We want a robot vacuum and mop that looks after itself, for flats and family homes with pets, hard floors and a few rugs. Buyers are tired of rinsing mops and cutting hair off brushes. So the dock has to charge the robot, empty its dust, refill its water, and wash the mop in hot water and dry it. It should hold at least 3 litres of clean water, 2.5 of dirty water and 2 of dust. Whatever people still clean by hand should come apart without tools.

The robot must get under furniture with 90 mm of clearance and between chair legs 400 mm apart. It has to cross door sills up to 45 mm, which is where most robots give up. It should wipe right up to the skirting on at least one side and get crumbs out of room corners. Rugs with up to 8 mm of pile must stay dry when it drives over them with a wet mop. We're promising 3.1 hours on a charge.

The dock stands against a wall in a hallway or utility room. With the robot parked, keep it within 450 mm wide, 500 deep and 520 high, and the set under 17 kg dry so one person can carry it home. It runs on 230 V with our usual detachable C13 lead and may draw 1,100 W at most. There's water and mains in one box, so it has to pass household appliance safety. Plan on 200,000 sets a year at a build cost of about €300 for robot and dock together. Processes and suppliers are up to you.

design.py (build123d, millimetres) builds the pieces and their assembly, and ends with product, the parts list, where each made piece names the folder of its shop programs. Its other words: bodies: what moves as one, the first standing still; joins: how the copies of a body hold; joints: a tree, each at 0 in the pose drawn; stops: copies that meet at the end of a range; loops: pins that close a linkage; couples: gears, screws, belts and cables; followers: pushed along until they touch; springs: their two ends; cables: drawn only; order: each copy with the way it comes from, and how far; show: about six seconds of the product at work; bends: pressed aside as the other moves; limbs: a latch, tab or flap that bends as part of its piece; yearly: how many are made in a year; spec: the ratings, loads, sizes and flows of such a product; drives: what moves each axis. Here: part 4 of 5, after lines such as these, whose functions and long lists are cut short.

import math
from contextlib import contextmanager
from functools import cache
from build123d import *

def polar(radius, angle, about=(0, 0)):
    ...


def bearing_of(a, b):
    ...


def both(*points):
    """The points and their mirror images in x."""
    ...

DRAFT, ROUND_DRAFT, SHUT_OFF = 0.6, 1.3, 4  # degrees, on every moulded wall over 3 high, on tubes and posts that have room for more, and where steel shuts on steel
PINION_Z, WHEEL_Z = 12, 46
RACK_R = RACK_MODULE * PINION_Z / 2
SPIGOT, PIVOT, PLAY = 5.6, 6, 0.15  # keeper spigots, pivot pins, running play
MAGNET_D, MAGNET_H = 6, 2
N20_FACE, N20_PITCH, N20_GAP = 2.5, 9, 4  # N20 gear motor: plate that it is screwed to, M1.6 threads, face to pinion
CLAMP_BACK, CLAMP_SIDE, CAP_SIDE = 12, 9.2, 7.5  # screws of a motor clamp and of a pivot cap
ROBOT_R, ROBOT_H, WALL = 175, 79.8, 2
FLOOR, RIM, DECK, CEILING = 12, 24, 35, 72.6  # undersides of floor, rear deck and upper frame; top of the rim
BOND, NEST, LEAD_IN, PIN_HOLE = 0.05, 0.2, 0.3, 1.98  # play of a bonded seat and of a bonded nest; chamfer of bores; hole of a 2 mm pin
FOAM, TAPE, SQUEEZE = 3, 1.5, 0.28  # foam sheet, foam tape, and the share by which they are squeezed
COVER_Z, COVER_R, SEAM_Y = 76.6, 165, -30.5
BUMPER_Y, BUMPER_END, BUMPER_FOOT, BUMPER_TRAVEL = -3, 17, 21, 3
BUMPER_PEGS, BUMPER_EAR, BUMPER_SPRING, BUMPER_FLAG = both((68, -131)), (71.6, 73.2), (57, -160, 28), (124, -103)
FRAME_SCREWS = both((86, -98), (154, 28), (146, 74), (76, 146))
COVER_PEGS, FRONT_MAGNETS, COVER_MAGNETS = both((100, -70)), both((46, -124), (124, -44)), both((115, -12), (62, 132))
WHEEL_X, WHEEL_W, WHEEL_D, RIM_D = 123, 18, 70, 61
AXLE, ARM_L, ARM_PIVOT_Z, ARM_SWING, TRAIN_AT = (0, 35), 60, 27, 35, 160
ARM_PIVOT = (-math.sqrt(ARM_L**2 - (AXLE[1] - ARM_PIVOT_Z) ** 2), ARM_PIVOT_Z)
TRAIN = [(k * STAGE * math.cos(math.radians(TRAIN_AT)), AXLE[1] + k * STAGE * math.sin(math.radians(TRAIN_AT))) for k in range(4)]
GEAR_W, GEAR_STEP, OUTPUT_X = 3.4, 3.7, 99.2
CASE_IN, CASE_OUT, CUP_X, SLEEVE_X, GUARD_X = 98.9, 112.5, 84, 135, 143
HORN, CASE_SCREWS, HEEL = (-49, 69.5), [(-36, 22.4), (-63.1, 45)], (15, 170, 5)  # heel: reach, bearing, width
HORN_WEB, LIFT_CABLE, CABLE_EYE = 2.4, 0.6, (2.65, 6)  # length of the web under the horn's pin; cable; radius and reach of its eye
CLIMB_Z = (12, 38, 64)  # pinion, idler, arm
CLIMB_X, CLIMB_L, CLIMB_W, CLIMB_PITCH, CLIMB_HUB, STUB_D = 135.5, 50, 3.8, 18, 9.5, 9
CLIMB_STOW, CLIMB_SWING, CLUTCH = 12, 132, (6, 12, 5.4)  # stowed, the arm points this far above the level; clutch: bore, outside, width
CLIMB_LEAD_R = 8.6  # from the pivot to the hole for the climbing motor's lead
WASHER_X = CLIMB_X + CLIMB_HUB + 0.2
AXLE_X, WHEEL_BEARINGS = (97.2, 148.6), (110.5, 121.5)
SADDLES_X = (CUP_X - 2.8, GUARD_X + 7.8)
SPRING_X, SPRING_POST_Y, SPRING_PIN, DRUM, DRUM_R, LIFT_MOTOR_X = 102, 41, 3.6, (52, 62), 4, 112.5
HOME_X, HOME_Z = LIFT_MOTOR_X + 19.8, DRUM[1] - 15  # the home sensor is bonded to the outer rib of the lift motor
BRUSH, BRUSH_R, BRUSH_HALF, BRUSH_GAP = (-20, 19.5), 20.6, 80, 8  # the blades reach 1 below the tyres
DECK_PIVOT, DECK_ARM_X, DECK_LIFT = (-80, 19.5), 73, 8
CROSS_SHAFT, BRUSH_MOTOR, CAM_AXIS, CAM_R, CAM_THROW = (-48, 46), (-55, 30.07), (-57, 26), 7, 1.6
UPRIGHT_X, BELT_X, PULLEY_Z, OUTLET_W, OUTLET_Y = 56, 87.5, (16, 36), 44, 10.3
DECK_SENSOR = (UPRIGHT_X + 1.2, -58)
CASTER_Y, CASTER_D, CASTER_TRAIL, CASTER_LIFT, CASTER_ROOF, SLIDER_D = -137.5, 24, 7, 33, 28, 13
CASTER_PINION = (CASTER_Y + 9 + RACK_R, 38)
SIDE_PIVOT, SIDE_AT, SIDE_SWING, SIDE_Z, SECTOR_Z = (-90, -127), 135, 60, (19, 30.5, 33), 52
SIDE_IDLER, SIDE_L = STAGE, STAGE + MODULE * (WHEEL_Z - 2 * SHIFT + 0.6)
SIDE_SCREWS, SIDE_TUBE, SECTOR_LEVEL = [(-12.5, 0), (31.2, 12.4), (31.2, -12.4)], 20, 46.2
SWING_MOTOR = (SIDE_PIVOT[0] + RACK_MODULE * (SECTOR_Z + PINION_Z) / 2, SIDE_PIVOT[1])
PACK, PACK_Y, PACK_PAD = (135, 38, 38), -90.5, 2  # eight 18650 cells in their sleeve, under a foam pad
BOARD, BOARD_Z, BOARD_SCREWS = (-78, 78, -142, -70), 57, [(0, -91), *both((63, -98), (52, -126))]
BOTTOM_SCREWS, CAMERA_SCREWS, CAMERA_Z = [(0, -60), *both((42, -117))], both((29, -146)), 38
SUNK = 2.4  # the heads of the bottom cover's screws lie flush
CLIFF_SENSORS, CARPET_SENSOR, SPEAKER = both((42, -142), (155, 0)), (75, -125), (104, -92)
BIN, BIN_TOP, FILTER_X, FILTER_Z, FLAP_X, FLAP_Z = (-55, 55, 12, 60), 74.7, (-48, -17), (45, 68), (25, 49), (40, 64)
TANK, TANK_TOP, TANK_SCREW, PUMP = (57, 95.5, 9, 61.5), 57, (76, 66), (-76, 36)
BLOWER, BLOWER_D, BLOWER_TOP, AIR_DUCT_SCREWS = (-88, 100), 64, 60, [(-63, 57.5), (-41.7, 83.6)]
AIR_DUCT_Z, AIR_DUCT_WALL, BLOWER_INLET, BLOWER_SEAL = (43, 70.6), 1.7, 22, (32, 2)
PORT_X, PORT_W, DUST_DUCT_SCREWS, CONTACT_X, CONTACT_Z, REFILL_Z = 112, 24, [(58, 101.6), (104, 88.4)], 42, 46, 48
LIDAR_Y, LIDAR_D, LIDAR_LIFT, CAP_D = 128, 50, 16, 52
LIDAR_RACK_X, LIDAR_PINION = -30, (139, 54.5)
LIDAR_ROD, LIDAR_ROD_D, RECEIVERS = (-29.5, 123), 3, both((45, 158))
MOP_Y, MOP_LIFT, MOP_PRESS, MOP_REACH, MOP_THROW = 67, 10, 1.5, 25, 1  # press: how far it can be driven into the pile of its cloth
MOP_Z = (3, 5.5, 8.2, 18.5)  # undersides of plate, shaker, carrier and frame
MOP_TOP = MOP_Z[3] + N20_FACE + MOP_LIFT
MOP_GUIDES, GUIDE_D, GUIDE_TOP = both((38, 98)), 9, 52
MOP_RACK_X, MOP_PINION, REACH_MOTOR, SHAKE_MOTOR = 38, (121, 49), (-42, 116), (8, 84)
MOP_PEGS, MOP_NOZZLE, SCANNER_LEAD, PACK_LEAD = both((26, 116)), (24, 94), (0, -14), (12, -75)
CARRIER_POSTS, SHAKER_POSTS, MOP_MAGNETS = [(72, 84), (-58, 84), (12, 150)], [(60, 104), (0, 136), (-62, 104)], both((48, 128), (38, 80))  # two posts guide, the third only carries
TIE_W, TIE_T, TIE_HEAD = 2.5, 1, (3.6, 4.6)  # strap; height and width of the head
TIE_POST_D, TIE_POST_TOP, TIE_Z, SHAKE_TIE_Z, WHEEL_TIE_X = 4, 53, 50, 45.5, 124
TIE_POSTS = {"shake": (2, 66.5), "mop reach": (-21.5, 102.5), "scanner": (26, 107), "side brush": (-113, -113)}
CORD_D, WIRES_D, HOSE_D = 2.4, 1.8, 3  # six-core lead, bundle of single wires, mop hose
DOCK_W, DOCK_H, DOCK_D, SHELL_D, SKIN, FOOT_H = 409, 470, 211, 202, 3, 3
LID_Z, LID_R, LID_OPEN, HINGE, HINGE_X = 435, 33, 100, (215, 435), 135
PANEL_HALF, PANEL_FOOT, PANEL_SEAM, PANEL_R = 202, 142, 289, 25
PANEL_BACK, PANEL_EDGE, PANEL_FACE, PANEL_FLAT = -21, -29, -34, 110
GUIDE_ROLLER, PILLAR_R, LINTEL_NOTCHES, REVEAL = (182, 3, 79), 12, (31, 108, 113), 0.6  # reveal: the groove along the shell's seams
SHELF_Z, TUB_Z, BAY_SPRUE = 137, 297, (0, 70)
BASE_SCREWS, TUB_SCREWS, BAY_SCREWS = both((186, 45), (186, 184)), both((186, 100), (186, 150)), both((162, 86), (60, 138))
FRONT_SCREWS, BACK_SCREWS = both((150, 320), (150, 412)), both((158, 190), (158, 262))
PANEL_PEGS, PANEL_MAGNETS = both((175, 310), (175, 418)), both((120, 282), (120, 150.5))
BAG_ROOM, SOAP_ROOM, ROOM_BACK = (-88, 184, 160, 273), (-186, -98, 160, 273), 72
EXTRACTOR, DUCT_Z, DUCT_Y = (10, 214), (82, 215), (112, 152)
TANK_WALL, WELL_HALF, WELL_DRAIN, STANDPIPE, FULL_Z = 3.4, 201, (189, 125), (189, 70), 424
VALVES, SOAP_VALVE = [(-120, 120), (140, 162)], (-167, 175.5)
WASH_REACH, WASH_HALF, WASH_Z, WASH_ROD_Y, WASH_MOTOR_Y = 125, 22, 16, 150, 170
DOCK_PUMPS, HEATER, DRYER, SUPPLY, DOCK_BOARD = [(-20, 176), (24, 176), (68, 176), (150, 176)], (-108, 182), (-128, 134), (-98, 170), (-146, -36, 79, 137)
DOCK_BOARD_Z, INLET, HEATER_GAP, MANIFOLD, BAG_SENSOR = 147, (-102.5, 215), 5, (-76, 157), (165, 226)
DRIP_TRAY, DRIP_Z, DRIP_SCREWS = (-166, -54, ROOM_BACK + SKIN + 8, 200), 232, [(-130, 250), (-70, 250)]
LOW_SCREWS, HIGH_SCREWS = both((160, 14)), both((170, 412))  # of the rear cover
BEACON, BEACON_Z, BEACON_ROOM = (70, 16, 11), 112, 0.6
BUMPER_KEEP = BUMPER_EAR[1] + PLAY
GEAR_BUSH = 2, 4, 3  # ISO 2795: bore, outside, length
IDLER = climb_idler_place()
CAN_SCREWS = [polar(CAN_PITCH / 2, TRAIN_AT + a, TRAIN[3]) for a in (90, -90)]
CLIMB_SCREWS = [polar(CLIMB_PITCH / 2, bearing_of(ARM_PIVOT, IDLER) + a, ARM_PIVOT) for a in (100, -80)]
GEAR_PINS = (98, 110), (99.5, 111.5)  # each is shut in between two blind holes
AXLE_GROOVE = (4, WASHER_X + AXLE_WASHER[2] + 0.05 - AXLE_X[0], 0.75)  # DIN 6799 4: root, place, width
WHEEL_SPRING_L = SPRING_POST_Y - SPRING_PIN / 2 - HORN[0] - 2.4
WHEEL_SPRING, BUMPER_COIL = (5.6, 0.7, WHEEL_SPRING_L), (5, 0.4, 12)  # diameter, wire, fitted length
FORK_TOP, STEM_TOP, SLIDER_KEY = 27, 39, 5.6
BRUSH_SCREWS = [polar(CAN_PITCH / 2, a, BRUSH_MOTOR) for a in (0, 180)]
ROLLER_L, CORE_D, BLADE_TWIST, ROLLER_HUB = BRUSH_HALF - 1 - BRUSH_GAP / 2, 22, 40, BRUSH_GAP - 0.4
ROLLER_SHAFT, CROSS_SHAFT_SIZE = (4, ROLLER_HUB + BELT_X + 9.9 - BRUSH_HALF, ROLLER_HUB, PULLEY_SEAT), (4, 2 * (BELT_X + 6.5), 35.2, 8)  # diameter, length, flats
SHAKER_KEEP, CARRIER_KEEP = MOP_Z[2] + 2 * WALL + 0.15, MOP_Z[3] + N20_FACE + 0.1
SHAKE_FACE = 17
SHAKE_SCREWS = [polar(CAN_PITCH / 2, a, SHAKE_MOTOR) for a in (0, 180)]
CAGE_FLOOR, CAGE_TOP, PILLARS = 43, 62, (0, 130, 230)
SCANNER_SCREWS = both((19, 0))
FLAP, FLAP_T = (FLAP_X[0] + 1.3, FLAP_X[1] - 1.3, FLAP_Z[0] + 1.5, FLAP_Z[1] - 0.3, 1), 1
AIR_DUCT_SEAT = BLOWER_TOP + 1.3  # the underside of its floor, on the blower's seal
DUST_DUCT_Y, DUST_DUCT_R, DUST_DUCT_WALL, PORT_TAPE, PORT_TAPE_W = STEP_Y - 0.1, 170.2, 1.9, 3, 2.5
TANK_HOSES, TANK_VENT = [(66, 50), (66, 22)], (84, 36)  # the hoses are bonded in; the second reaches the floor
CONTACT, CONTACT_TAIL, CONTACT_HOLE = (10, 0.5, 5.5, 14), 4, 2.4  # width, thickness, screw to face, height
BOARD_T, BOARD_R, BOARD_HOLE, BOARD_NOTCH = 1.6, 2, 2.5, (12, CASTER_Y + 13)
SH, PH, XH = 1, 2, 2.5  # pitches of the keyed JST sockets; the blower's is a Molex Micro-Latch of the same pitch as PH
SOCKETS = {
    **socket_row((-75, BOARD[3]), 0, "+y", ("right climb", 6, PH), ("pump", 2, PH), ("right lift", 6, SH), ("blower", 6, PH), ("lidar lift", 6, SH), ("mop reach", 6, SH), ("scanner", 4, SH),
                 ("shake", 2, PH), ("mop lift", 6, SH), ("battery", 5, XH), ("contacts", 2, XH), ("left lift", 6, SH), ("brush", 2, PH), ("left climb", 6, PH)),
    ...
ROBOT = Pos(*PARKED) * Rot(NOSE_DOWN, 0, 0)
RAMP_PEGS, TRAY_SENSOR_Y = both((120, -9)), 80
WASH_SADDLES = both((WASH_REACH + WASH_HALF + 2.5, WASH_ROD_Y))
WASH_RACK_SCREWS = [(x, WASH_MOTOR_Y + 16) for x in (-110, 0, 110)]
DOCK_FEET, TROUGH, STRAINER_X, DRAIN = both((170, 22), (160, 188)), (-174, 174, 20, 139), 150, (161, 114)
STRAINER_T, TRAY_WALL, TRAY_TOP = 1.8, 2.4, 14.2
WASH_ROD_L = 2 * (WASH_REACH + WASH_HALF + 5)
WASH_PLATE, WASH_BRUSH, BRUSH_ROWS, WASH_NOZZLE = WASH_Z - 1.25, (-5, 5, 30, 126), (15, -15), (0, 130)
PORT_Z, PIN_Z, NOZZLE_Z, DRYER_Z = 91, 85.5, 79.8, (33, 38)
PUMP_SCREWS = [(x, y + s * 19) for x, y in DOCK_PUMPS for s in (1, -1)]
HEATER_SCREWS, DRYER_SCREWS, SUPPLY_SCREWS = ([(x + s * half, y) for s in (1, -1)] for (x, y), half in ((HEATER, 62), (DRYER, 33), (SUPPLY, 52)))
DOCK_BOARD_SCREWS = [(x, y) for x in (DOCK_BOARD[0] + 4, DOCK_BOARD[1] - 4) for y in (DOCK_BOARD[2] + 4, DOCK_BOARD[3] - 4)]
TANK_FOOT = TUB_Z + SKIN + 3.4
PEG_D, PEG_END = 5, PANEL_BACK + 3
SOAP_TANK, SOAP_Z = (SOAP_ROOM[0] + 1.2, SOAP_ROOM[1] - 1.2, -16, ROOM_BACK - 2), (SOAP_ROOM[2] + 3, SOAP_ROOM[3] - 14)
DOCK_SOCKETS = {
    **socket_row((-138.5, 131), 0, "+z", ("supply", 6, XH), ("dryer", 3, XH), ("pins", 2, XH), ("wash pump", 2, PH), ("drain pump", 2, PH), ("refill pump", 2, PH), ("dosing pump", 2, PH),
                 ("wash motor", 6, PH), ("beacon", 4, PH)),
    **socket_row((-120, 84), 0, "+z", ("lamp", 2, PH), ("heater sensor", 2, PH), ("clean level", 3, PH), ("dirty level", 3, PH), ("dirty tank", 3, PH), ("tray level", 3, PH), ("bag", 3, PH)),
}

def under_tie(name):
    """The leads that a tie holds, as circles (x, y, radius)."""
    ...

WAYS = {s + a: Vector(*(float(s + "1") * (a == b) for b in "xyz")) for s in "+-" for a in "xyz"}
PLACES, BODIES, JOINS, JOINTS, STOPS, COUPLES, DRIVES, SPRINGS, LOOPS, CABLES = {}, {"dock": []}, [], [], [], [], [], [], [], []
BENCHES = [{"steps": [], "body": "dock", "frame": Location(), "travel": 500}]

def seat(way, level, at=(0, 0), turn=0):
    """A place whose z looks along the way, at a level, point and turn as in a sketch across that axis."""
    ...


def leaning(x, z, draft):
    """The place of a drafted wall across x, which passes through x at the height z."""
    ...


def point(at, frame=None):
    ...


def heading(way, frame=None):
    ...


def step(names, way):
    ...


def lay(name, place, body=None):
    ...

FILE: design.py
def put(name, *places, way="+z", body=None, **joins):
    """Fits the copies in one step; joins, such as press="Axle-1", name what they are joined to."""
    names = [lay(name, place, body) for place in places or [Location()]]
    step(names, way)
    JOINS.extend([copy, other, kind] for kind, other in joins.items() for copy in names)
    return names[0] if len(names) == 1 else names


def put_unit(fixed, moving, place, bodies, way="+z", turn=0):
    """A bought unit: its case and, turned about z, what runs in it."""
    names = [lay(fixed, place, bodies[0]), lay(moving, place * Rot(0, 0, turn), bodies[1])]
    step(names, way)
    return names


def screws(name, way, level, points, body=None):
    """Machine screws go in with threadlocker."""
    put(name, *(seat(way, level, at) for at in points), way=way, body=body)


@contextmanager
def module(name, body=None, way="+z", frame=None, travel=200):
    """What is put inside is built on a bench of its own, and then comes in from the way."""
    BENCHES.append({"steps": [], "body": body or BENCHES[-1]["body"], "frame": frame or BENCHES[-1]["frame"], "travel": travel})
    yield
    steps = BENCHES.pop()["steps"]
    step(["@" + name], way)
    BENCHES[-1]["steps"].insert(-1, {"group": name, "steps": steps})


def joint(name, kind, on, at, axis, span=None, **more):
    """The joint has the name of the body that it moves."""
    JOINTS.append({"name": name, "type": kind, "on": on, "moves": name, "at": point(at), "axis": heading(axis), **({"range": span} if span else {}), **more})


def stops(name, span, *pairs):
    STOPS.extend({"joint": name, "at": end, "between": pair} for end, pair in zip(span, pairs))


def couple(follows, drive, ratio, follower, driver, **more):
    COUPLES.append({"follows": follows, "drive": drive, **({"ratio": round(ratio, 5)} if ratio else {}), "between": [follower, driver], **more})


def drive(name, motor, rating, ratio, efficiency):
    """rating: the motor's rated and peak N m and its rpm; ratio: its degrees to a degree or a millimetre of the joint."""
    rated, peak, rpm = rating
    gain = efficiency * (math.radians(ratio) * 1000 if next(j for j in JOINTS if j["name"] == name)["type"] == "slide" else ratio)
    DRIVES.append({"joint": name, "by": motor, "rated": round(rated * gain, 3), "peak": round(peak * gain, 3), "speed": round(6 * rpm / ratio, 1)})


def meshed(tooth, teeth, other_teeth, toward):
    """Where a tooth of the second gear stands, if the first has one at this angle and the second lies toward that one."""
    return toward + 180 + 180 / other_teeth - (tooth - toward) * teeth / other_teeth


def keeper(points, level, body=None):
    put("Washer M3", *(Pos(*at, level) for at in points), body=body)
    screws("Screw 2.9x6.5", "+z", level + 0.5, points, body)


def large_keeper(points, level, body):
    washers = put("Large washer", *(Pos(*at, level) for at in points), body=body)
    screws("Screw 2.9x6.5", "+z", level + 1, points, body)
    return washers


def pivot_caps(points, z):
    caps = put("Pivot cap", *(Pos(*at, z) for at in points))
    screws("Screw 2.2x6.5", "+z", z + 1.8, [(x, y + s * CAP_SIDE) for x, y in points for s in (1, -1)])
    return caps


# Rated and peak N m, and rpm. The bridges limit the peak of the brush motor and of the N20s, whose gears bear 0.25 N m.
SLOW_N20, SHORT_N20, FAST_N20 = (0.15, 0.22, 30), (0.075, 0.24, 73), (0.008, 0.03, 1000)
WHEEL_MOTOR, BRUSH_DRIVE, SHAKE_DRIVE, CLIMB_MOTOR = (0.006, 0.022, 4500), (0.01, 0.022, 10400), (0.008, 0.03, 4000), (0.4, 1.2, 85)
RACK_RATIO = math.degrees(1 / RACK_R)


def clamped_motor(name, face_x, back, axis, piece, gap):
    """An N20 gear motor along x, with the piece on its shaft, under a clamp."""
    shaft, (y, z) = "-x" if back > 0 else "+x", axis
    with module(name + " drive", way=[(back * 6.15, 0, 0), (0, 0, 90)] if piece == "Rack pinion" else "+z"):
        motor = put_unit("Gear motor", "Gear motor shaft", seat(shaft, face_x, axis), (None, name))
        copy = put(piece, seat(shaft, face_x - back * gap, axis), way=shaft, body=name, glue=motor[1])
    put("Motor clamp", Pos(face_x, y, z) * Rot(0, 0, 90 - 90 * back))
    screws("Screw 2.2x6.5", "+z", z + 6.6, [(face_x + back * CLAMP_BACK, y + s * CLAMP_SIDE) for s in (1, -1)])
    joint(name, "hinge", BENCHES[-1]["body"], (face_x, y, z), "+x")
    return motor, copy


def screwed_motor(name, way, face, at, piece, gap=N20_GAP, turn=0, phase=0, kind="Short gear motor", paths=(None, None)):
    """An N20 gear motor that is screwed to a plate by its face, with the piece on its shaft."""
    place, out = seat(way, face, at, turn), 1 if way[0] == "+" else -1
    motor = put_unit(kind, kind + " shaft", place, (None, name), paths[0] or "+-"[out > 0] + way[1], phase)
    screws("Screw M1.6x4", way, face + out * N20_FACE, [polar(N20_PITCH / 2, turn + a, at) for a in (0, 180)])
    copy = put(piece, place * Pos(0, 0, gap) * Rot(0, 0, phase), way=paths[1] or way, body=name, glue=motor[1])
    joint(name, "hinge", BENCHES[-1]["body"], tuple(place.position), "+" + way[1])
    return motor, copy


def rack_drive(name, motor, pinion_copy, rack, hand, rating=SLOW_N20):
    couple(name + " pinion", name, hand * RACK_RATIO, pinion_copy, rack)
    drive(name, motor, rating, RACK_RATIO, 0.9)


def wheel_module(side, hand):
    out, inward = ("+x", "-x") if side > 0 else ("-x", "+x")
    arm, wheel, climb = f"{hand} lift", f"{hand} wheel", f"{hand} climb"
    shafts = [wheel, f"{hand} second gear", f"{hand} first gear", f"{hand} wheel rotor"]
    teeth, flat_down = [0], 90 + 90 * side  # the clip opens toward the axle's flat
    for _ in range(3):
        teeth.append(meshed(teeth[-1], WHEEL_Z, PINION_Z, TRAIN_AT))
        teeth[-1] %= 360 / PINION_Z
    idler_tooth = meshed(CLIMB_STOW, CLIMB_Z[2], CLIMB_Z[1], bearing_of(AXLE, IDLER))
    pinion_tooth = meshed(idler_tooth, CLIMB_Z[1], CLIMB_Z[0], bearing_of(IDLER, ARM_PIVOT))
    rib = leaning(side * HOME_X, DRUM[1] - 5, -side * DRAFT)
    put("Home sensor", rib * seat(out, side * BOND, (DRUM[0], HOME_Z)), way=[(3 * side, 0, 0), (0, 0, 100)], glue="Chassis-1")  # sees the stowed arm, and loses it when the wheel drops
    with module(f"{hand} wheel module", arm):
        case = put(f"{hand.title()} gear case")
        with module(f"{hand} axle and bearing", wheel, out):
            axle = put("Axle", seat(out, side * AXLE_X[0], AXLE, flat_down))
            rings = [put_unit("Axle bearing", "Axle bearing ring", seat(out, side * WHEEL_BEARINGS[1], AXLE), (arm, wheel), out)]
        rings.append(put_unit("Axle bearing", "Axle bearing ring", seat(out, side * WHEEL_BEARINGS[0], AXLE), (arm, wheel), inward))  # the axle's outer end stands on the anvil
        put("Pin 2x12", *(seat(inward, side * end, at) for at, (_, end) in zip(TRAIN[1:3], GEAR_PINS)), way=inward, press=case)
        motor = put_unit("Wheel motor", "Wheel rotor", seat(inward, side * CASE_OUT, TRAIN[3], TRAIN_AT + 90), (arm, shafts[3]), out)
        screws("Screw M3x4", inward, side * (CASE_OUT - WALL), CAN_SCREWS)
        gears = [put("Motor pinion", seat(inward, side * (CASE_OUT - 2.3), TRAIN[3], teeth[3]), way=inward, body=shafts[3], press=motor[1])]
        place = seat(out, side * (SLEEVE_X - N20_FACE), ARM_PIVOT, bearing_of(ARM_PIVOT, CLIMB_SCREWS[0]))
        climber = put_unit("Climb motor", "Climb motor shaft", place, (arm, climb + " pinion"), inward, side * (pinion_tooth - bearing_of(ARM_PIVOT, CLIMB_SCREWS[0])))
        screws("Screw M2x5", out, side * SLEEVE_X, CLIMB_SCREWS)
        for k in (2, 1):
            with module(shafts[k] + " and bushes", shafts[k], inward):
                place = seat(inward, side * (OUTPUT_X + k * GEAR_STEP + GEAR_W), TRAIN[k], teeth[k])
                gears.insert(0, put("Step gear", place))
                for depth in (GEAR_W + GEAR_STEP - GEAR_BUSH[2], 0):
                    put("Gear bush", place * Pos(0, 0, depth), way=out, press=gears[0])
        JOINS.extend(pair for outer, inner in rings for pair in ([outer, case, "glue"], [inner, axle, "press"]))
        gears.insert(0, put("Axle gear", seat(out, side * OUTPUT_X, AXLE, flat_down), way=inward, body=wheel, glue=axle))
        put(f"{hand.title()} gear cover", way=inward)
        screws("Screw 2.2x6.5", inward, side * (CASE_IN - WALL), [*CASE_SCREWS, HORN])
        with module(f"{hand} wheel and tyre", wheel, out):
            place = seat(out, side * (WHEEL_X - WHEEL_W / 2), AXLE, flat_down)
            hub = put("Wheel", place, press=axle)
            put("Tyre", place, way=out, press=hub)
        pinion_copy = put("Climb pinion", seat(out, side * (CLIMB_X - 0.2), ARM_PIVOT, pinion_tooth), way=out, body=climb + " pinion", glue=climber[1])
        idler = put("Climb idler", seat(out, side * CLIMB_X, IDLER, idler_tooth), way=out, body=climb + " idler")
        with module(f"{hand} climbing arm", climb, out):
            tip = polar(CLIMB_L, CLIMB_STOW, AXLE)
            leg = put("Climbing arm", seat(out, side * CLIMB_X, AXLE, CLIMB_STOW))
            with module(f"{hand} climbing roller", climb + " roller", out):
                place = seat(out, side * (CLIMB_X + CLIMB_W + PLAY), tip)
                put("Climb roller", place, way=out, press=put("Roller clutch", place))
            put("Roller pin", seat(out, side * CLIMB_X, tip), way=out, press=leg)
        put("Axle washer", seat(out, side * WASHER_X, AXLE), way=out, body=wheel)
        put("E-clip", seat(out, side * (AXLE_X[0] + AXLE_GROOVE[1] + 0.03), AXLE, -90), body=wheel, snap=axle)
        put("Gear guard", seat(out, side * GUARD_X, ARM_PIVOT, bearing_of(ARM_PIVOT, IDLER)), way=out)
        screws("Screw 2.2x6.5", out, side * (GUARD_X + 2), [IDLER])
    pivot_caps([(side * x, ARM_PIVOT[0]) for x in SADDLES_X], ARM_PIVOT[1])
    winch, _ = clamped_motor(arm + " drum", side * LIFT_MOTOR_X, side, DRUM, "Lift drum", 2.2)
    hook = HORN[0] + 2.4
    spring = put("Wheel spring", seat("+y", hook, (side * SPRING_X, HORN[1])))
    SPRINGS.append({"copy": spring, "from": [arm, point((side * SPRING_X, hook, HORN[1]))], "to": ["robot", point((side * SPRING_X, hook + WHEEL_SPRING_L, HORN[1]))]})

    joint(arm, "hinge", "robot", (side * CASE_OUT, *ARM_PIVOT), "-x", [0, ARM_SWING])
    stops(arm, (0, ARM_SWING), [case, "Upper frame-1"], [case, "Upper frame-1"])
    for name, at in zip(shafts, TRAIN):
        joint(name, "hinge", arm, (side * CASE_OUT, *at), "+x")
    for k in range(3):
        couple(shafts[k + 1], shafts[k], -WHEEL_Z / PINION_Z, gears[k + 1], gears[k])
    drive(wheel, motor, WHEEL_MOTOR, (WHEEL_Z / PINION_Z) ** 3, 0.85)
    joint(climb, "hinge", arm, (side * CLIMB_X, *AXLE), "-x", [0, CLIMB_SWING])
    joint(climb + " idler", "hinge", arm, (side * CLIMB_X, *IDLER), "-x")
    joint(climb + " pinion", "hinge", arm, (side * CLIMB_X, *ARM_PIVOT), "-x")
    joint(climb + " roller", "hinge", climb, (side * (CLIMB_X + 7), *tip), "+x")
    couple(climb + " idler", climb, -CLIMB_Z[2] / CLIMB_Z[1], idler, leg)
    couple(climb + " pinion", climb + " idler", -CLIMB_Z[1] / CLIMB_Z[0], pinion_copy, idler)
    drive(climb, climber, CLIMB_MOTOR, CLIMB_Z[2] / CLIMB_Z[0], 0.9)
    winding = (HORN[1] - ARM_PIVOT_Z) / DRUM_R * 0.82  # the horn's lever shortens from 43 to 24 as the arm swings; this is its mean
    x = side * (LIFT_MOTOR_X - 5.2)
    radius, reach = CABLE_EYE
    leg, crimp = math.degrees(math.acos(radius / reach)), polar(reach, 0, HORN)
    eye = [(crimp, -leg - 90), *((polar(radius, a, HORN), a - 90) for a in (-leg, -120, 180, 120, leg)), (crimp, 0)]
    through = [[arm, point((x, *at)), heading((0, *polar(1, way)))] for at, way in eye]
    CABLES.append({"d": LIFT_CABLE, "finish": "stainless steel", "through": [*through, [arm + " drum", point((x, DRUM[0], DRUM[1] + DRUM_R)), heading("+y")]]})
    COUPLES.append({"follows": arm + " drum", "drive": arm, "ratio": -round(winding, 2), "cable": True})
    drive(arm, winch, SLOW_N20, winding, 0.95)


def caster():
    slider = put("Caster slider", Pos(0, CASTER_Y), body="caster lift")
    motor, pinion_copy = clamped_motor("caster lift pinion", 3 + N20_GAP, 1, CASTER_PINION, "Rack pinion", N20_GAP)
    with module("caster", "caster swivel", "-z"):
        fork, centre = put("Caster fork", Pos(0, CASTER_Y)), (CASTER_Y + CASTER_TRAIL, CASTER_D / 2)
        put("Caster wheel", seat("+x", -7.1, centre), way="-z", body="caster wheel")
        put("Hinge pin 2x20", seat("+x", -9.6, centre), way="+x", press=fork)
    keeper([(0, CASTER_Y)], STEM_TOP, "caster swivel")
    joint("caster lift", "slide", "robot", (0, CASTER_Y, 50), "-z", [0, CASTER_LIFT])
    stops("caster lift", (0, CASTER_LIFT), [slider, "Upper frame-1"], [slider, "Chassis-1"])
    joint("caster swivel", "hinge", "caster lift", (0, CASTER_Y, 33), "+z")
    joint("caster wheel", "hinge", "caster swivel", (0, *centre), "+x")
    rack_drive("caster lift", motor, pinion_copy, slider, 1)

def brush_deck():
    gear_tooth = meshed(0, PINION_Z, WHEEL_Z, bearing_of(BRUSH_MOTOR, CROSS_SHAFT)) % (360 / WHEEL_Z)
    upright = UPRIGHT_X - 0.2
    put("Home sensor", Pos(*DECK_SENSOR, FLOOR + WALL), glue="Chassis-1")  # sees the deck when it is down
    with module("brush deck", "brush lift"):
        deck = put("Brush deck")
        motor = put_unit("Brush motor", "Brush rotor", seat("+x", upright, BRUSH_MOTOR), (None, "brush rotor"), [(-12, 0, 0), (0, -80, 0)])
        screws("Screw M3x5", "+x", upright + N20_FACE, BRUSH_SCREWS)
        pinion_copy = put("Motor pinion", seat("+x", upright + 5.3, BRUSH_MOTOR), way=[(5, 0, 0), (0, 0, 60)], body="brush rotor", press=motor[1])
        cam_motor, cam = screwed_motor("brush cam", "-x", -upright, CAM_AXIS, "Brush cam", 4.7, phase=-90, paths=([(12, 0, 0), (0, -80, 0)], [(-5.6, 0, 0), (0, 0, 60)]))
        for side, out in ((1, "+x"), (-1, "-x")):
            put("Shaft bush", seat(out, side * (upright - 0.1), CROSS_SHAFT), way=out, glue=deck)
        shaft_turn = seat("-x", BELT_X + 6.5, CROSS_SHAFT, gear_tooth)
        shaft = put("Cross shaft", shaft_turn, way="+x", body="cross shaft")
        gear_copy = put("Brush gear", shaft_turn * Pos(0, 0, CROSS_SHAFT_SIZE[2] - 2.4) * Rot(0, 180, 0), way="+x", body="cross shaft", glue=shaft)
        put("Retainer", seat("-x", -upright - 3.3, CROSS_SHAFT), way="-x", body="cross shaft", press=shaft)
        for side, hand, out, inward in ((1, "left", "+x", "-x"), (-1, "right", "-x", "+x")):
            roller = "main brush" if side > 0 else "right roller"
            place = seat(inward, side * (BRUSH_HALF - 1), BRUSH)
            with module(hand + " roller shaft and bearings", way=out):
                stub = put("Roller shaft", place * Pos(0, 0, ROLLER_SHAFT[2]) * Rot(0, 180, 0), body=roller)
                rings = [put_unit("Roller bearing", "Roller bearing ring", seat(out, side * (BRUSH_HALF + WALL + x), BRUSH), (None, roller), out) for x in (0, 4)]
            with module(hand + " roller", roller, [(-side * (ROLLER_HUB + 0.2), 0, 0), (0, 0, -100)]):
                core = put("Roller core", place)
                magnet = put("Magnet", place * Pos(0, 0, ROLLER_HUB), way=inward, glue=core)
                put(hand.title() + " roller", place, way=inward, press=core)
            JOINS.extend(([stub, core, "press"], [stub, magnet, "magnet"]))
            JOINS.extend(pair for outer, inner in rings for pair in ([outer, deck, "glue"], [inner, stub, "press"]))
            small = put("Small pulley", shaft_turn * (Pos(0, 0, 6.5) * Rot(0, 180, 0) if side > 0 else Pos(0, 0, CROSS_SHAFT_SIZE[1] - 6.5)), way=out, body="cross shaft", glue=shaft)
            large = put("Roller pulley", place * Pos(0, 0, BRUSH_HALF - BELT_X - 0.9) * Rot(0, 180, 0), way=out, body=roller, glue=stub)
            belt = lay("Belt", seat(out, side * (BELT_X + 0.4), CROSS_SHAFT, bearing_of(CROSS_SHAFT, BRUSH)))
            BENCHES[-1]["steps"].append({"put": [belt], "in_place": "wound"})
            joint(roller, "hinge", "brush lift", (side * BELT_X, *BRUSH), "+x")
            couple(*(("cross shaft", roller, None, small, large) if side > 0 else (roller, "cross shaft", None, large, small)), belt=belt)
        with module("brush guard", way="-z"):
            put("Guard lip", way="-z", glue=put("Brush guard", snap=deck))
        put("Outlet seal", seat("-y", OUTLET_Y + FOAM), way="+y", glue=deck)
    pivot_caps(both((DECK_ARM_X + 4.3, DECK_PIVOT[0] - 1)), DECK_PIVOT[1])
    joint("brush lift", "hinge", "robot", (0, DECK_PIVOT[0] - 1, DECK_PIVOT[1]), "+x", [0, DECK_LIFT])
    joint("cross shaft", "hinge", "brush lift", (0, *CROSS_SHAFT), "+x")
    joint("brush rotor", "hinge", "brush lift", (upright, *BRUSH_MOTOR), "+x")
    couple("brush rotor", "cross shaft", -WHEEL_Z / PINION_Z, pinion_copy, gear_copy)
    drive("main brush", motor, BRUSH_DRIVE, WHEEL_Z / PINION_Z * PULLEY_Z[1] / PULLEY_Z[0], 0.9)
    drive("brush cam", cam_motor, SHORT_N20, 1, 1)


def side_arm_and_battery():
    foot, seam, top = SIDE_Z
    idler_tooth = meshed(0, PINION_Z, WHEEL_Z, 0)
    spindle_tooth = meshed(idler_tooth, WHEEL_Z, WHEEL_Z, 0) - 3 * 360 / WHEEL_Z
    with module("side arm", "side swing", "-z", ROBOT * Pos(*SIDE_PIVOT) * Rot(0, 0, SIDE_AT)):
        cover = put("Side arm cover")
        motor, pinion_copy = screwed_motor("side pinion", "-z", top, (0, 0), "Side pinion", 6.1, kind="Fast gear motor")
        with module("side gears", way="-z"):
            arm = put("Side arm")
            put("Pin 2x10", Pos(SIDE_IDLER, 0, foot + 1.5), press=arm)
            idler = put("Side idler", Pos(SIDE_IDLER, 0, 23) * Rot(0, 0, idler_tooth), body="side idler")
            spindle = put("Side spindle", Pos(SIDE_L, 0, 23) * Rot(0, 0, spindle_tooth), body="side brush")
            stud = put("Brush stud", Pos(SIDE_L, 0, 14.4), way="-z", body="side brush", press=spindle)
        screws("Screw 2.2x6.5", "-z", foot + 4, SIDE_SCREWS)
        joint("side idler", "hinge", "side swing", (SIDE_IDLER, 0, 25), "+z")
        joint("side brush", "hinge", "side swing", (SIDE_L, 0, 25), "+z")
    couple("side idler", "side brush", -1, idler, spindle)
    couple("side pinion", "side idler", -WHEEL_Z / PINION_Z, pinion_copy, idler)
    drive("side brush", motor, FAST_N20, WHEEL_Z / PINION_Z, 0.9)
    # the ring slips at 0.5 N m, so that a knock of 11 N folds the arm in with 0.12 N m on the gear motor; driving the arm home against its recess sets it right again
    ring = put("Tolerance ring", Pos(*SIDE_PIVOT, SECTOR_LEVEL), body="side swing", press=cover)
    sector = put("Arm sector", Pos(*SIDE_PIVOT, SECTOR_LEVEL), body="side swing", press=ring)
    put("Arm retainer", Pos(*SIDE_PIVOT, SECTOR_LEVEL + 5), body="side swing", press=cover)
    motor, pinion_copy = screwed_motor("swing pinion", "+z", SECTOR_LEVEL - N20_GAP, SWING_MOTOR, "Rack pinion", turn=90, phase=180 / PINION_Z)
    joint("side swing", "hinge", "robot", (*SIDE_PIVOT, 40), "+z", [0, SIDE_SWING])
    couple("swing pinion", "side swing", -SECTOR_Z / PINION_Z, pinion_copy, sector)
    drive("side swing", motor, SHORT_N20, SECTOR_Z / PINION_Z, 0.9)
    battery()
    hub = polar(SIDE_L, SIDE_AT, SIDE_PIVOT)
    put("Side brush", Pos(*hub) * Rot(0, 0, SIDE_AT + spindle_tooth - 90), way="-z", body="side brush", snap=stud)


def mop():
    with module("mop", "mop lift", "-z"):
        frame = put("Mop frame")
        motor, pinion_copy = screwed_motor("mop reach pinion", "-z", MOP_Z[3] + N20_FACE, REACH_MOTOR, "Rack pinion")
        with module("mop carrier", "mop reach", "-z"):
            carrier = put("Mop carrier")
            shaker_motor = put_unit("Shake motor", "Shake rotor", seat("-z", SHAKE_FACE, SHAKE_MOTOR), (None, "mop vibration"), turn=90)
            screws("Screw M3x4", "-z", SHAKE_FACE - WALL, SHAKE_SCREWS)
            crank, level = (SHAKE_MOTOR[0] + MOP_THROW, SHAKE_MOTOR[1]), MOP_Z[1] + 0.2
            eccentric = put("Eccentric", Pos(*SHAKE_MOTOR, level) * Rot(0, 0, -90), way="-z", body="mop vibration", glue=shaker_motor[1])
            rings = put_unit("Crank bearing", "Crank bearing ring", Pos(*crank, level), ("crank ring", "mop vibration"), "-z")
            JOINS.append([rings[1], eccentric, "glue"])
            with module("mop shaker", "mop shaker", "-z"):
                shaker = put("Mop shaker")
                upper = put("Magnet", *(Pos(*at, MOP_Z[1]) for at in MOP_MAGNETS), glue=shaker)
            keeper(SHAKER_POSTS[:2], SHAKER_KEEP, "mop shaker")
            large_keeper(SHAKER_POSTS[2:], SHAKER_KEEP, "mop shaker")
        keeper(CARRIER_POSTS[:2], CARRIER_KEEP, "mop reach")
        large_keeper(CARRIER_POSTS[2:], CARRIER_KEEP, "mop reach")
    washers = large_keeper(MOP_GUIDES, GUIDE_TOP + MOP_PRESS, "mop lift")
    rack_pinion = clamped_motor("mop lift pinion", MOP_RACK_X + 3 + N20_GAP, 1, MOP_PINION, "Rack pinion", N20_GAP)
    with module("mop pad", "mop shaker", "-z"):
        plate = put("Mop plate")
        lower = put("Magnet", *(Pos(*at, MOP_Z[1] - MAGNET_H) for at in MOP_MAGNETS), glue=plate)
        put("Mop cloth", way="-z", glue=plate)  # it is held by hook-and-loop strips, and comes off for washing
    JOINS.extend([a, b, "magnet"] for a, b in zip(lower, upper))
    joint("mop lift", "slide", "robot", (0, MOP_GUIDES[0][1], 45), "+z", [-MOP_PRESS, MOP_LIFT])
    stops("mop lift", (-MOP_PRESS, MOP_LIFT), [washers[0], "Chassis-1"], [frame, "Chassis-1"])
    rack_drive("mop lift", *rack_pinion, frame, -1)
    joint("mop reach", "slide", "mop lift", (*CARRIER_POSTS[0], MOP_Z[3] + 1), "-x", [0, MOP_REACH])
    stops("mop reach", (0, MOP_REACH), [carrier, frame], [carrier, frame])
    rack_drive("mop reach", motor, pinion_copy, carrier, 1, SHORT_N20)
    joint("mop vibration", "hinge", "mop reach", (*SHAKE_MOTOR, SHAKE_FACE), "+z")
    joint("crank ring", "hinge", "mop vibration", (*crank, level + 2.5), "+z")
    joint("mop shaker", "slide", "mop reach", (*SHAKER_POSTS[0], MOP_Z[2] + WALL), "+y", [-MOP_THROW - 0.2, MOP_THROW + 0.2])
    stops("mop shaker", (-MOP_THROW - 0.2, MOP_THROW + 0.2), [shaker, carrier], [shaker, carrier])
    LOOPS.append({"type": "slot", "between": ["mop shaker", "crank ring"], "at": point((*crank, level + 2.5)), "axis": heading("+z"), "along": heading("+x")})
    drive("mop vibration", shaker_motor, SHAKE_DRIVE, 1, 1)


def lidar():
    floor = CAGE_FLOOR + WALL
    put("Guide rod", Pos(*LIDAR_ROD, MOP_TOP), glue="Chassis-1")
    with module("lidar", "lidar lift"):
        cage = put("Lidar cage", Pos(0, LIDAR_Y))
        scanner = put_unit("Scanner", "Scanner head", Pos(0, LIDAR_Y, floor), (None, "lidar spin"))
        screws("Screw M2x5", "-z", CAGE_FLOOR, [(x, y + LIDAR_Y) for x, y in SCANNER_SCREWS])
        put("Lidar cap", Pos(0, LIDAR_Y), weld=cage)
    motor, pinion_copy = clamped_motor("lidar lift pinion", LIDAR_RACK_X - 3 - N20_GAP, -1, LIDAR_PINION, "Rack pinion", N20_GAP)
    joint("lidar lift", "slide", "robot", (0, LIDAR_Y, 50), "+z", [0, LIDAR_LIFT])
    stops("lidar lift", (0, LIDAR_LIFT), [cage, "Chassis-1"], [cage, "Upper frame-1"])
    rack_drive("lidar lift", motor, pinion_copy, cage, -1)
    joint("lidar spin", "hinge", "lidar lift", (0, LIDAR_Y, floor + 10), "+z")
    drive("lidar spin", scanner, (0.002, 0.006, 330), 1, 1)


def air_and_water():
    deck = DECK + WALL
    cradle = put("Blower cradle", Pos(*BLOWER, deck), press="Chassis-1")
    blower = put_unit("Blower", "Impeller", Pos(*BLOWER), (None, "fan"))
    JOINS.append([blower[0], cradle, "press"])
    joint("fan", "hinge", "robot", (*BLOWER, 45), "+z")
    drive("fan", blower, (0.006, 0.01, 70000), 1, 1)
    with module("air duct"):
        duct = put("Air duct")
        put("Air duct lid", weld=duct)
        put("Blower seal", seat("-z", AIR_DUCT_SEAT, BLOWER), way="-z", glue=duct)
    screws("Screw 2.2x6.5", "+z", AIR_DUCT_Z[1], AIR_DUCT_SCREWS)
    with module("dust duct"):
        duct = put("Dust duct")
        put("Dust duct floor", way="-z", weld=duct)
        put("Port tape", way="+y", glue=duct)
    screws("Screw 2.2x6.5", "+z", FLAP_Z[1] + DUST_DUCT_WALL, DUST_DUCT_SCREWS)
    with module("water tank"):
        tank = put("Water tank")
        put("Tank vent", Pos(*TANK_VENT, TANK_TOP + 1.5), glue=put("Tank top", weld=tank))
    screws("Screw 2.2x6.5", "+z", TANK_TOP + 1.5, [TANK_SCREW])
    put("Mop pump", Pos(*PUMP, 20))
    screws("Screw 2.2x6.5", "+z", 22, [(PUMP[0], PUMP[1] + s * 18) for s in (1, -1)])


def battery():
    with module("battery", way="-z"):
        put("Battery pad", Pos(0, PACK_Y, FLOOR + PACK[2]), glue=put("Battery", Pos(0, PACK_Y, FLOOR)))
    put("Bottom cover", way="-z")
    screws("Screw 2.9x9.5", "-z", FLOOR - WALL + SUNK, BOTTOM_SCREWS)


def electrics():
    top = FLOOR + WALL
    put("Cliff sensor", *(Pos(*at, top) for at in CLIFF_SENSORS), glue="Chassis-1")
    put("Carpet sensor", Pos(*CARPET_SENSOR, top), glue="Chassis-1")
    put("Speaker", Pos(*SPEAKER, top), glue="Chassis-1")
    put("Bumper sensor", *(Pos(*at, DECK + WALL) for at in both(BUMPER_FLAG)), glue="Chassis-1")
    contacts = both((CONTACT_X, 159))
    put("Charge contact", *(Pos(*at, CONTACT_Z) for at in contacts))
    screws("Screw 2.2x6.5", "+z", CONTACT_Z + CONTACT[1], contacts)
    put("Camera unit")
    screws("Screw 2.2x6.5", "+z", CAMERA_Z + 2, CAMERA_SCREWS)
    put("Main board", Pos(0, 0, BOARD_Z))
    screws("Screw 2.2x6.5", "+z", BOARD_Z + BOARD_T, BOARD_SCREWS)


def covers():
    x, y, z = BUMPER_SPRING
    for side in (1, -1):
        spring = put("Bumper spring", seat("+y", y, (side * x, z)))
        SPRINGS.append({"copy": spring, "from": ["bumper", point((side * x, y, z))], "to": ["robot", point((side * x, y + BUMPER_COIL[2], z))]})
    with module("upper frame"):
        frame = put("Upper frame")
        lower = put("Magnet", *(Pos(*at, CEILING) for at in FRONT_MAGNETS + COVER_MAGNETS), glue=frame)
        put("Refill valve", seat("+y", ROBOT_R - 10, (0, REFILL_Z)), way="+y", press=frame)
        put("Homing receiver", *(seat("-z", CEILING, at) for at in RECEIVERS), way="-z", glue=frame)
    screws("Screw 2.9x9.5", "+z", CEILING + WALL - 0.6, FRAME_SCREWS)
    with module("bumper", "bumper"):
        bumper = put("Bumper")
        with module("front optics", way="-y"):
            bezel = put("Bezel")
            with module("window", way="+y"):
                window = put("Front window", glue=bezel)
                put("Sensor fascia", way="-y", glue=window)
        JOINS.append([bezel, bumper, "glue"])
        hood = put("Flank hood", way="-x", glue=bumper)
        put("Flank sensor", way="+x", glue=hood)
    keeper(BUMPER_PEGS, BUMPER_KEEP)
    joint("bumper", "slide", "robot", (*BUMPER_PEGS[0], CEILING), "+y", [0, BUMPER_TRAVEL])
    stops("bumper", (0, BUMPER_TRAVEL), [bumper, frame], [bumper, frame])
    with module("front cover"):
        cover = put("Front cover")
        put("Button strip", way="-z", weld=cover)
        front = put("Magnet", *(Pos(*at, COVER_Z - MAGNET_H) for at in FRONT_MAGNETS), way="-z", glue=cover)
    with module("dust bin"):
        dust_bin = put("Dust bin")
        front_wall = Pos(0, BIN[2] + 1.8, BIN_TOP) * Rot(0.5, 0, 0) * Pos(0, 0, -BIN_TOP)
        put("Inlet flap", front_wall * seat("-y", FLAP_T), way=[(0, 4, 0), (0, 0, 100)], glue=dust_bin)
        put("Filter", way=[(0, -5, 0), (0, 0, 100)], press=dust_bin)
        back = Pos(0, BIN[3], BIN_TOP) * Rot(-0.5, 0, 0) * Pos(0, 0, -BIN_TOP)  # the bin's rear wall, with its draft
        put("Emptying flap", back * seat("-y", FLAP_T), way="+y", glue=dust_bin)
        for seal in ("Flap seal", "Filter seal"):
            put(seal, back * seat("-y", FOAM), way="+y", glue=dust_bin)
        with module("bin lid"):
            put("Bin lid", glue=put("Bin tape"), snap=dust_bin)
    with module("bin cover"):
        cover = put("Bin cover")
        rear = put("Magnet", *(Pos(*at, COVER_Z - MAGNET_H) for at in COVER_MAGNETS), way="-z", glue=cover)
    JOINS.extend([a, b, "magnet"] for a, b in zip(front + rear, lower))


def wash_station():
    base = put("Dock base")
    put("Foot", *(Pos(*at, FOOT_H) for at in DOCK_FEET), way="-z", glue=base)
    put("Ramp", rests=base)
    put("Strainer", rests=put("Wash tray", rests=base))
    put("Level sensor", seat("+x", TROUGH[1] + 0.05, (TRAY_SENSOR_Y, FOOT_H + SKIN + 8)), glue=base)  # tray flooded
    rack = put("Wash rack")
    screws("Screw 2.2x6.5", "+z", FOOT_H + SKIN + 6.5, WASH_RACK_SCREWS)
    with module("wash carriage", "wash carriage"):
        carriage = put("Wash carriage")
        put("Wash brush", *(Pos(x, 0) for x in BRUSH_ROWS), glue=carriage)
        put("Spray nozzle", Pos(*WASH_NOZZLE, WASH_PLATE + N20_FACE), press=carriage)
        motor, pinion_copy = screwed_motor("wash carriage pinion", "-z", WASH_PLATE + N20_FACE, (0, WASH_MOTOR_Y), "Rack pinion")
        put("Wash rod", seat("+x", -WASH_ROD_L / 2, (WASH_ROD_Y, WASH_Z)), way=[(400, 0, 0)], body="dock")
    caps = pivot_caps(WASH_SADDLES, WASH_Z)
    joint("wash carriage", "slide", "dock", (0, WASH_ROD_Y, WASH_Z), "+x", [-WASH_REACH, WASH_REACH])
    stops("wash carriage", (WASH_REACH, -WASH_REACH), *([carriage, cap] for cap in caps))
    couple("wash carriage pinion", "wash carriage", RACK_RATIO, pinion_copy, rack)
    drive("wash carriage", motor, SHORT_N20, RACK_RATIO, 0.9)


def dock_body():
    with module("lower shell", travel=400):
        put("Lower shell")
        with module("bay", way="-z", travel=300):
            bay = put("Bay")
            put("Dock tape", way="-y", glue=put("Dust seal", way="-y", press=bay))
            put("Charge pin", *(seat("-y", 142, at) for at in both((CONTACT_X, PIN_Z))), way="+y", glue=bay)
            put("Refill nozzle", seat("-y", 152, (0, NOZZLE_Z)), way="+y", glue=bay)
            put("Beacon", seat("-y", 146, (0, BEACON_Z)), way="+y", glue=bay)
        screws("Screw 2.9x9.5", "+z", SHELF_Z + SKIN, BAY_SCREWS)
        hanging = Pos(0, 0, SHELF_Z) * Rot(0, 180, 0)
        put("Dock pump", *(Pos(*at) * hanging for at in DOCK_PUMPS[:3]), way="-z")  # washing, refilling, dosing
        put("Drain pump", Pos(*DOCK_PUMPS[3]) * hanging, way="-z")
        put("Manifold", Pos(*MANIFOLD) * hanging, way="-z", glue="Lower shell-1")  # the detergent joins the clean water ahead of both pumps
        put("Heater spacer", *(Pos(*at) * hanging for at in HEATER_SCREWS), way="-z")
        put("Water heater", Pos(*HEATER, -HEATER_GAP) * hanging, way="-z")
        screws("Screw 2.9x13", "-z", SHELF_Z - HEATER_GAP - 2, HEATER_SCREWS)
        put("Dryer", Pos(*DRYER) * hanging, way="-z")
        screws("Screw 2.9x9.5", "-z", SHELF_Z - 2, PUMP_SCREWS + DRYER_SCREWS)
        put("Power supply", Pos(*SUPPLY, SHELF_Z + SKIN + 9))
        screws("Screw 2.9x9.5", "+z", SHELF_Z + SKIN + 11, SUPPLY_SCREWS)
        put("Dock board", Pos(0, 0, DOCK_BOARD_Z))
        screws("Screw 2.2x6.5", "+z", DOCK_BOARD_Z + BOARD_T, DOCK_BOARD_SCREWS)
    screws("Screw 2.9x9.5", "+z", 16.5, BASE_SCREWS)
    with module("dock frame", way=[(0, 0, 2.5), (0, -300, 0)]):
        frame = put("Dock frame")
        x, y, z = GUIDE_ROLLER
        for side, hand in ((1, "left"), (-1, "right")):
            with module(hand + " guide", way="-y"):
                holder = put("Guide holder", Pos(side * x, 0, z), glue=frame)
                put("Guide roller", Pos(side * x, y, z - 6.5), way="-y", body=hand + " guide roller")
                put("Hinge pin 2x20", Pos(side * x, y, z - 10), press=holder)
            joint(hand + " guide roller", "hinge", "dock", (side * x, y, z), "+z")
        inner = put("Magnet", *(seat("+y", PANEL_BACK + 0.5, at) for at in PANEL_MAGNETS), way="-y", glue=frame)
        put("Valve seat", seat("-y", ROOM_BACK - 1.4, SOAP_VALVE), way="-y", glue=frame)
        put("Presence sensor", seat("+y", ROOM_BACK + SKIN, BAG_SENSOR), way="+y", glue=frame)
        put("Drip tray", way="+y")
        screws("Screw 2.9x9.5", "+y", DRIP_TRAY[2] + TRAY_WALL, DRIP_SCREWS)
        put("Lamp", seat("-y", 4, (0, PANEL_SEAM + 1)), way="+y", glue=frame)
        mount = put("Blower mount", seat("+y", ROOM_BACK + SKIN, EXTRACTOR), way="+y", press=frame)
        with module("upper panel", way="-y"):
            panel = put("Upper panel")
            put("Light guide", way="-z", glue=panel)
        screws("Screw 2.9x9.5", "+y", PEG_END + 2, PANEL_PEGS)
    with module("suction duct", way="+y"):
        duct = put("Suction duct", glue=frame)
        put("Suction duct cover", way="+x", weld=duct)
    JOINS.append(["Dust seal-1", duct, "glue"])
    extractor = put("Extractor", seat("+y", ROOM_BACK + 2 * SKIN, EXTRACTOR), way="+y", press=mount)
    shell = put("Upper shell")
    put("Screw 2.9x9.5", *(seat("+y", 6.6 + (LID_Z - z) * math.tan(math.radians(0.5)), (x, z)) for x, z in FRONT_SCREWS), way=[(0, 30, 0), (0, 0, 200)])
    with module("tank well"):
        tank_well = put("Tank well")
        for name, at in zip(("Valve seat", "Drain seat"), VALVES):
            put(name, Pos(*at, TANK_FOOT), glue=tank_well)
        wall = leaning(WELL_HALF - TANK_WALL, LID_Z - 0.5, 0.5)
        put("Level sensor", seat("-z", TUB_Z + SKIN, (-90, 80)), way="-z", glue=tank_well)  # clean tank empty or missing
        put("Level sensor", wall * seat("-x", 0, (STANDPIPE[1], FULL_Z)), way=[(-5, 0, 0), (0, 0, 100)], glue=tank_well)  # dirty tank full
        put("Presence sensor", wall * seat("-x", 0, (STANDPIPE[1] - 20, FULL_Z - 40)), way=[(-20, 0, 0), (0, 0, 100)], glue=tank_well)  # dirty tank in place
    screws("Screw 2.9x13", "+z", TANK_FOOT, TUB_SCREWS)
    with module("rear cover", way="+y"):
        cover = put("Rear cover")
        put("Blower mount", seat("-y", DOCK_D - SKIN, EXTRACTOR), way="-y", press=cover)
        put("Mains inlet", seat("+y", DOCK_D, INLET), way="+y", snap=cover)
    screws("Screw 2.9x9.5", "+y", ROOM_BACK + SKIN + 10.5, BACK_SCREWS)
    screws("Screw 2.9x9.5", "+y", SHELL_D + 2.5, LOW_SCREWS)
    screws("Screw 2.9x9.5", "+y", DOCK_D, HIGH_SCREWS)
    for kind, valve in zip(("Clean", "Dirty"), VALVES):
        with module(kind.lower() + " tank"):
            tank = put(kind + " tank", rests=tank_well)
            put("Tank valve", Pos(*valve, TANK_FOOT), press=tank)
            with module(kind.lower() + " tank lid"):
                put(kind + " tank lid", press=put(kind + " tank gasket"), snap=tank)
    with module("lid", "lid"):
        lid = put("Lid")
        put("Lid fascia", way="-y", weld=lid)
    for side, out in ((1, "+x"), (-1, "-x")):
        put("Hinge pin 3x30", seat(out, side * (HINGE_X - 15), HINGE), way=out, press=cover)
    joint("lid", "hinge", "dock", (0, *HINGE), "-x", [0, LID_OPEN], holds_by="hand")
    stops("lid", (0, LID_OPEN), [lid, shell], [lid, cover])
    put("Dust bag", way="-y")
    with module("bag drawer", way="-y"):
        put("Drawer tape", way="+y", glue=put("Bag drawer"), press=frame)
    with module("detergent tank", way="-y"):
        tank = put("Detergent tank", rests=frame)
        put("Tank valve", seat("-y", SOAP_TANK[3] + 0.5, SOAP_VALVE), way=[(0, -10, 0), (0, 0, 150)], press=tank)
        put("Detergent lid", rests=tank)
    with module("lower panel", way="-y"):
        panel = put("Lower panel")
        outer = put("Magnet", *(seat("-y", PANEL_BACK + 0.5, at) for at in PANEL_MAGNETS), way="+y", glue=panel)
    JOINS.extend([a, b, "magnet"] for a, b in zip(outer, inner))


# ------------------------------------------------------------------ cables and hoses
MOTOR_LEAD, SENSOR_LEAD, PLUS, MINUS, HOSE = "black rubber", "#85888c plastic", "#c0281e plastic", "#161618 plastic", "clear"
LIVE, NEUTRAL, EARTH = "#6b4226 plastic", "#2f5fa8 plastic", "#7fa82f plastic"
PAIR, TRIPLE, QUAD = [PLUS, MINUS], [PLUS, MINUS, SENSOR_LEAD], [PLUS, MINUS, SENSOR_LEAD, SENSOR_LEAD]


def plug(name, lead, pin=0):
    """The mouth of a socket, so many pins off its middle, and the end of the straight lead before it."""
    (x, y), facing, _, pitch = SOCKETS.get(name) or DOCK_SOCKETS[name]
    mouth = Vector(x + pin * pitch, y, BOARD_T + (DOCK_BOARD_Z + 7 if name in DOCK_SOCKETS else BOARD_Z + (4.3 if facing == "+z" else 1.5 if pitch == SH else 2.4)))
    return tuple(mouth), tuple(mouth + WAYS[facing] * lead)


def course(radius, corners):
    """Straight runs between the corners, joined by bends: the points where they meet, each with its direction."""
    points = [Vector(c) for c in corners]
    ways = [(b - a).normalized() for a, b in zip(points, points[1:])]
    knots = [(points[0], ways[0])]
    for corner, before, after in zip(points[1:], ways, ways[1:]):
        lead = radius * math.tan(math.radians(before.get_angle(after)) / 2)
        knots += [(corner - before * lead, before), (corner + after * lead, after)]
    return knots + [(points[-1], ways[-1])]


def wires(d, cores, knots, moving, carried):
    """cores: the finish of each wire that lies in the bundle of diameter d; carried: how many of the last knots lie on the moving body."""
    (start, way), body = knots[0], BENCHES[-1]["body"]
    sides = [Plane(start, z_dir=way).x_dir if abs(way.Z) > 0.5 else way.cross(WAYS["+z"]).normalized()]
    for (_, before), (_, after) in zip(knots, knots[1:]):
        sides.append(sides[-1] - (before + after) * sides[-1].dot(after) / (1 + before.dot(after)))
    bodies = [body] * (len(knots) - carried) + [moving or body] * carried
    wire = d if len(cores) == 1 else d / (1 + 1 / math.sin(math.pi / len(cores)))
    for k, finish in enumerate(cores):
        across, up = polar((d - wire) / 2, 360 * k / len(cores))
        through = [[b, point(tuple(p + s * across + w.cross(s) * up)), heading(tuple(w))] for b, (p, w), s in zip(bodies, knots, sides)]
        CABLES.append({"d": round(wire, 2), "finish": finish, "through": through})


def cable(d, cores, *corners, moving=None):
    """Its bends have three diameters' radius; the last run may lie on a moving body."""
    wires(d, cores, course(3 * d, corners), moving, 3)


def looped(d, cores, fixed, loop, moving, carried, bend=None):
    """A lead across a joint: the corners of its fixed run, the points through which its service loop hangs free, and the corners of its run on the moving body."""
    first, last = course(3 * d, fixed), course(bend or 3 * d, carried)
    points = [Vector(p) for p in (fixed[-1], *loop, carried[0])]
    free = [(b, ((b - a) / (b - a).length ** 2 + (c - b) / (c - b).length ** 2).normalized()) for a, b, c in zip(points, points[1:], points[2:])]
    wires(d, cores, first + free + last, moving, len(last))

def tie(name, place, to, body=None):
    """Ties leads to a post or a motor, and gives the point at which each is held."""
    copy = lay(name, place, body)
    BENCHES[-1]["steps"].append({"put": [copy], "in_place": "tied"})
    JOINS.append([copy, to, "tie"])
    return [tuple((place * Pos(x, y)).position) for x, y, _ in under_tie(name)]


def post_tie(name, post, turn=0):
    return tie(name, Pos(*TIE_POSTS[post], TIE_Z) * Rot(0, 0, turn), "Chassis-1")


def wheel_loops(side, hand, boss):
    """Both leads of an arm are tied to the frame's boss; on the arm, the wheel's is tied to its motor, and the climbing motor's is held by the hole in the gear cover."""
    handed = lambda *points: [(side * x, y, z) for x, y, z in points]
    wheel, climb = tie("Boss tie", Pos(*boss, TIE_Z), "Chassis-1")[::side]
    upper, lower = tie("Wheel motor tie", seat("+x", side * WHEEL_TIE_X, TRAIN[3]), f"Wheel motor-{1 if side > 0 else 2}", f"{hand} lift")
    (_, y, high), low, hole = upper, lower[2], polar(CLIMB_LEAD_R, 90, ARM_PIVOT)
    edge, fold = WHEEL_TIE_X - TIE_W / 2, (WHEEL_TIE_X - 10, y - 2.6)
    looped(CORD_D, [MOTOR_LEAD], [*plug(f"{hand} climb", 8), (climb[0], -62, 57.5), (*climb[:2], 57.5), climb],
           handed((78.5, -91, 35), (72.5, -80, 29), (72.5, -66, 32)), f"{hand} lift", handed((CUP_X, *hole), (86.4, *hole)))
    looped(CORD_D, [MOTOR_LEAD], [*plug(f"{hand} wheel", 9), (*wheel[:2], 54.5), wheel],
           handed((101.5, -95.5, 39.5), (120, -94, 39), (138, -76, 42.5)), f"{hand} lift",
           [lower, *handed((edge, y, low), (*fold, low), (*fold, high), (edge, y, high), (143.5, y, high), (146.2, y + 1.8, high - 1.2))])


def service_loops():
    """The loops are of fine-stranded wire. At the motors, the wires' ends are potted with neutral-cure silicone; the ties on the hose are drawn snug only."""
    wheel_loops(1, "left", FRAME_SCREWS[0])
    wheel_loops(-1, "right", FRAME_SCREWS[1])
    lead, hose = post_tie("Shake post tie", "shake")
    can_lead, can_hose = tie("Shake motor tie", Pos(*SHAKE_MOTOR, SHAKE_TIE_Z), "Shake motor-1", "mop reach")
    y = lead[1]
    looped(HOSE_D, [HOSE], [(-85, 45, 40), (-85, 45, 61), (-69, 61, 40), (-59.5, y, 39.5), (*hose[:2], 39.5), hose],
           [(6, 80, 63.7)], "mop reach", [can_hose, (*can_hose[:2], 41), (*MOP_NOZZLE, 22), (*MOP_NOZZLE, 13.2)])  # hose, pump to mop
    looped(WIRES_D, PAIR, [*plug("shake", 3), (92, 49, 63), (50, y, 67.5), (17, y, 67.5), (17, y, 42), (*lead[:2], 42), lead],
           [(13, 74, 61.5)], "mop reach", [can_lead, (*can_lead[:2], 40.5), (28, 88.5, 40.5), (28, 88.5, 48.8), (11, 86, 48.8)], 3.5)  # shake
    (lead,) = post_tie("Reach post tie", "mop reach")
    looped(CORD_D, [MOTOR_LEAD], [*plug("mop reach", 4), (-25, -41, 58), (-61, 11, 48), (-63, 45, 41), (-74, 61, 39), (-56, 93, 41), (-47, 108, 39), (*lead[:2], 39), lead],
           [(-33, 110.5, 64)], "mop lift", [(*REACH_MOTOR, 49), (*REACH_MOTOR, 48)])  # mop reach
    (lead,) = post_tie("Post tie", "scanner", 220)
    socket = (SCANNER_LEAD[0], LIDAR_Y + SCANNER_LEAD[1])
    looped(WIRES_D, QUAD, [*plug("scanner", 3), (59, 10, 62), (59, 63, 70), (*lead[:2], 69), lead],
           [(17, 100.5, 39.5), (3, 98.5, 38.5), (-0.5, 108, 38.5)], "lidar lift", [(*socket, 44.5), (*socket, 45)])  # scanner
    (lead,) = post_tie("Post tie", "side brush", 330)
    looped(WIRES_D, PAIR, [*plug("side brush", 21), (-107, -125.5, 55), (-107, -125.5, 42), (*lead[:2], 42), lead],
           [(-101, -119.5, 69.5)], "side swing", [(-92.8, -124.2, 60.5), (-92.8, -124.2, 60)])  # side brush
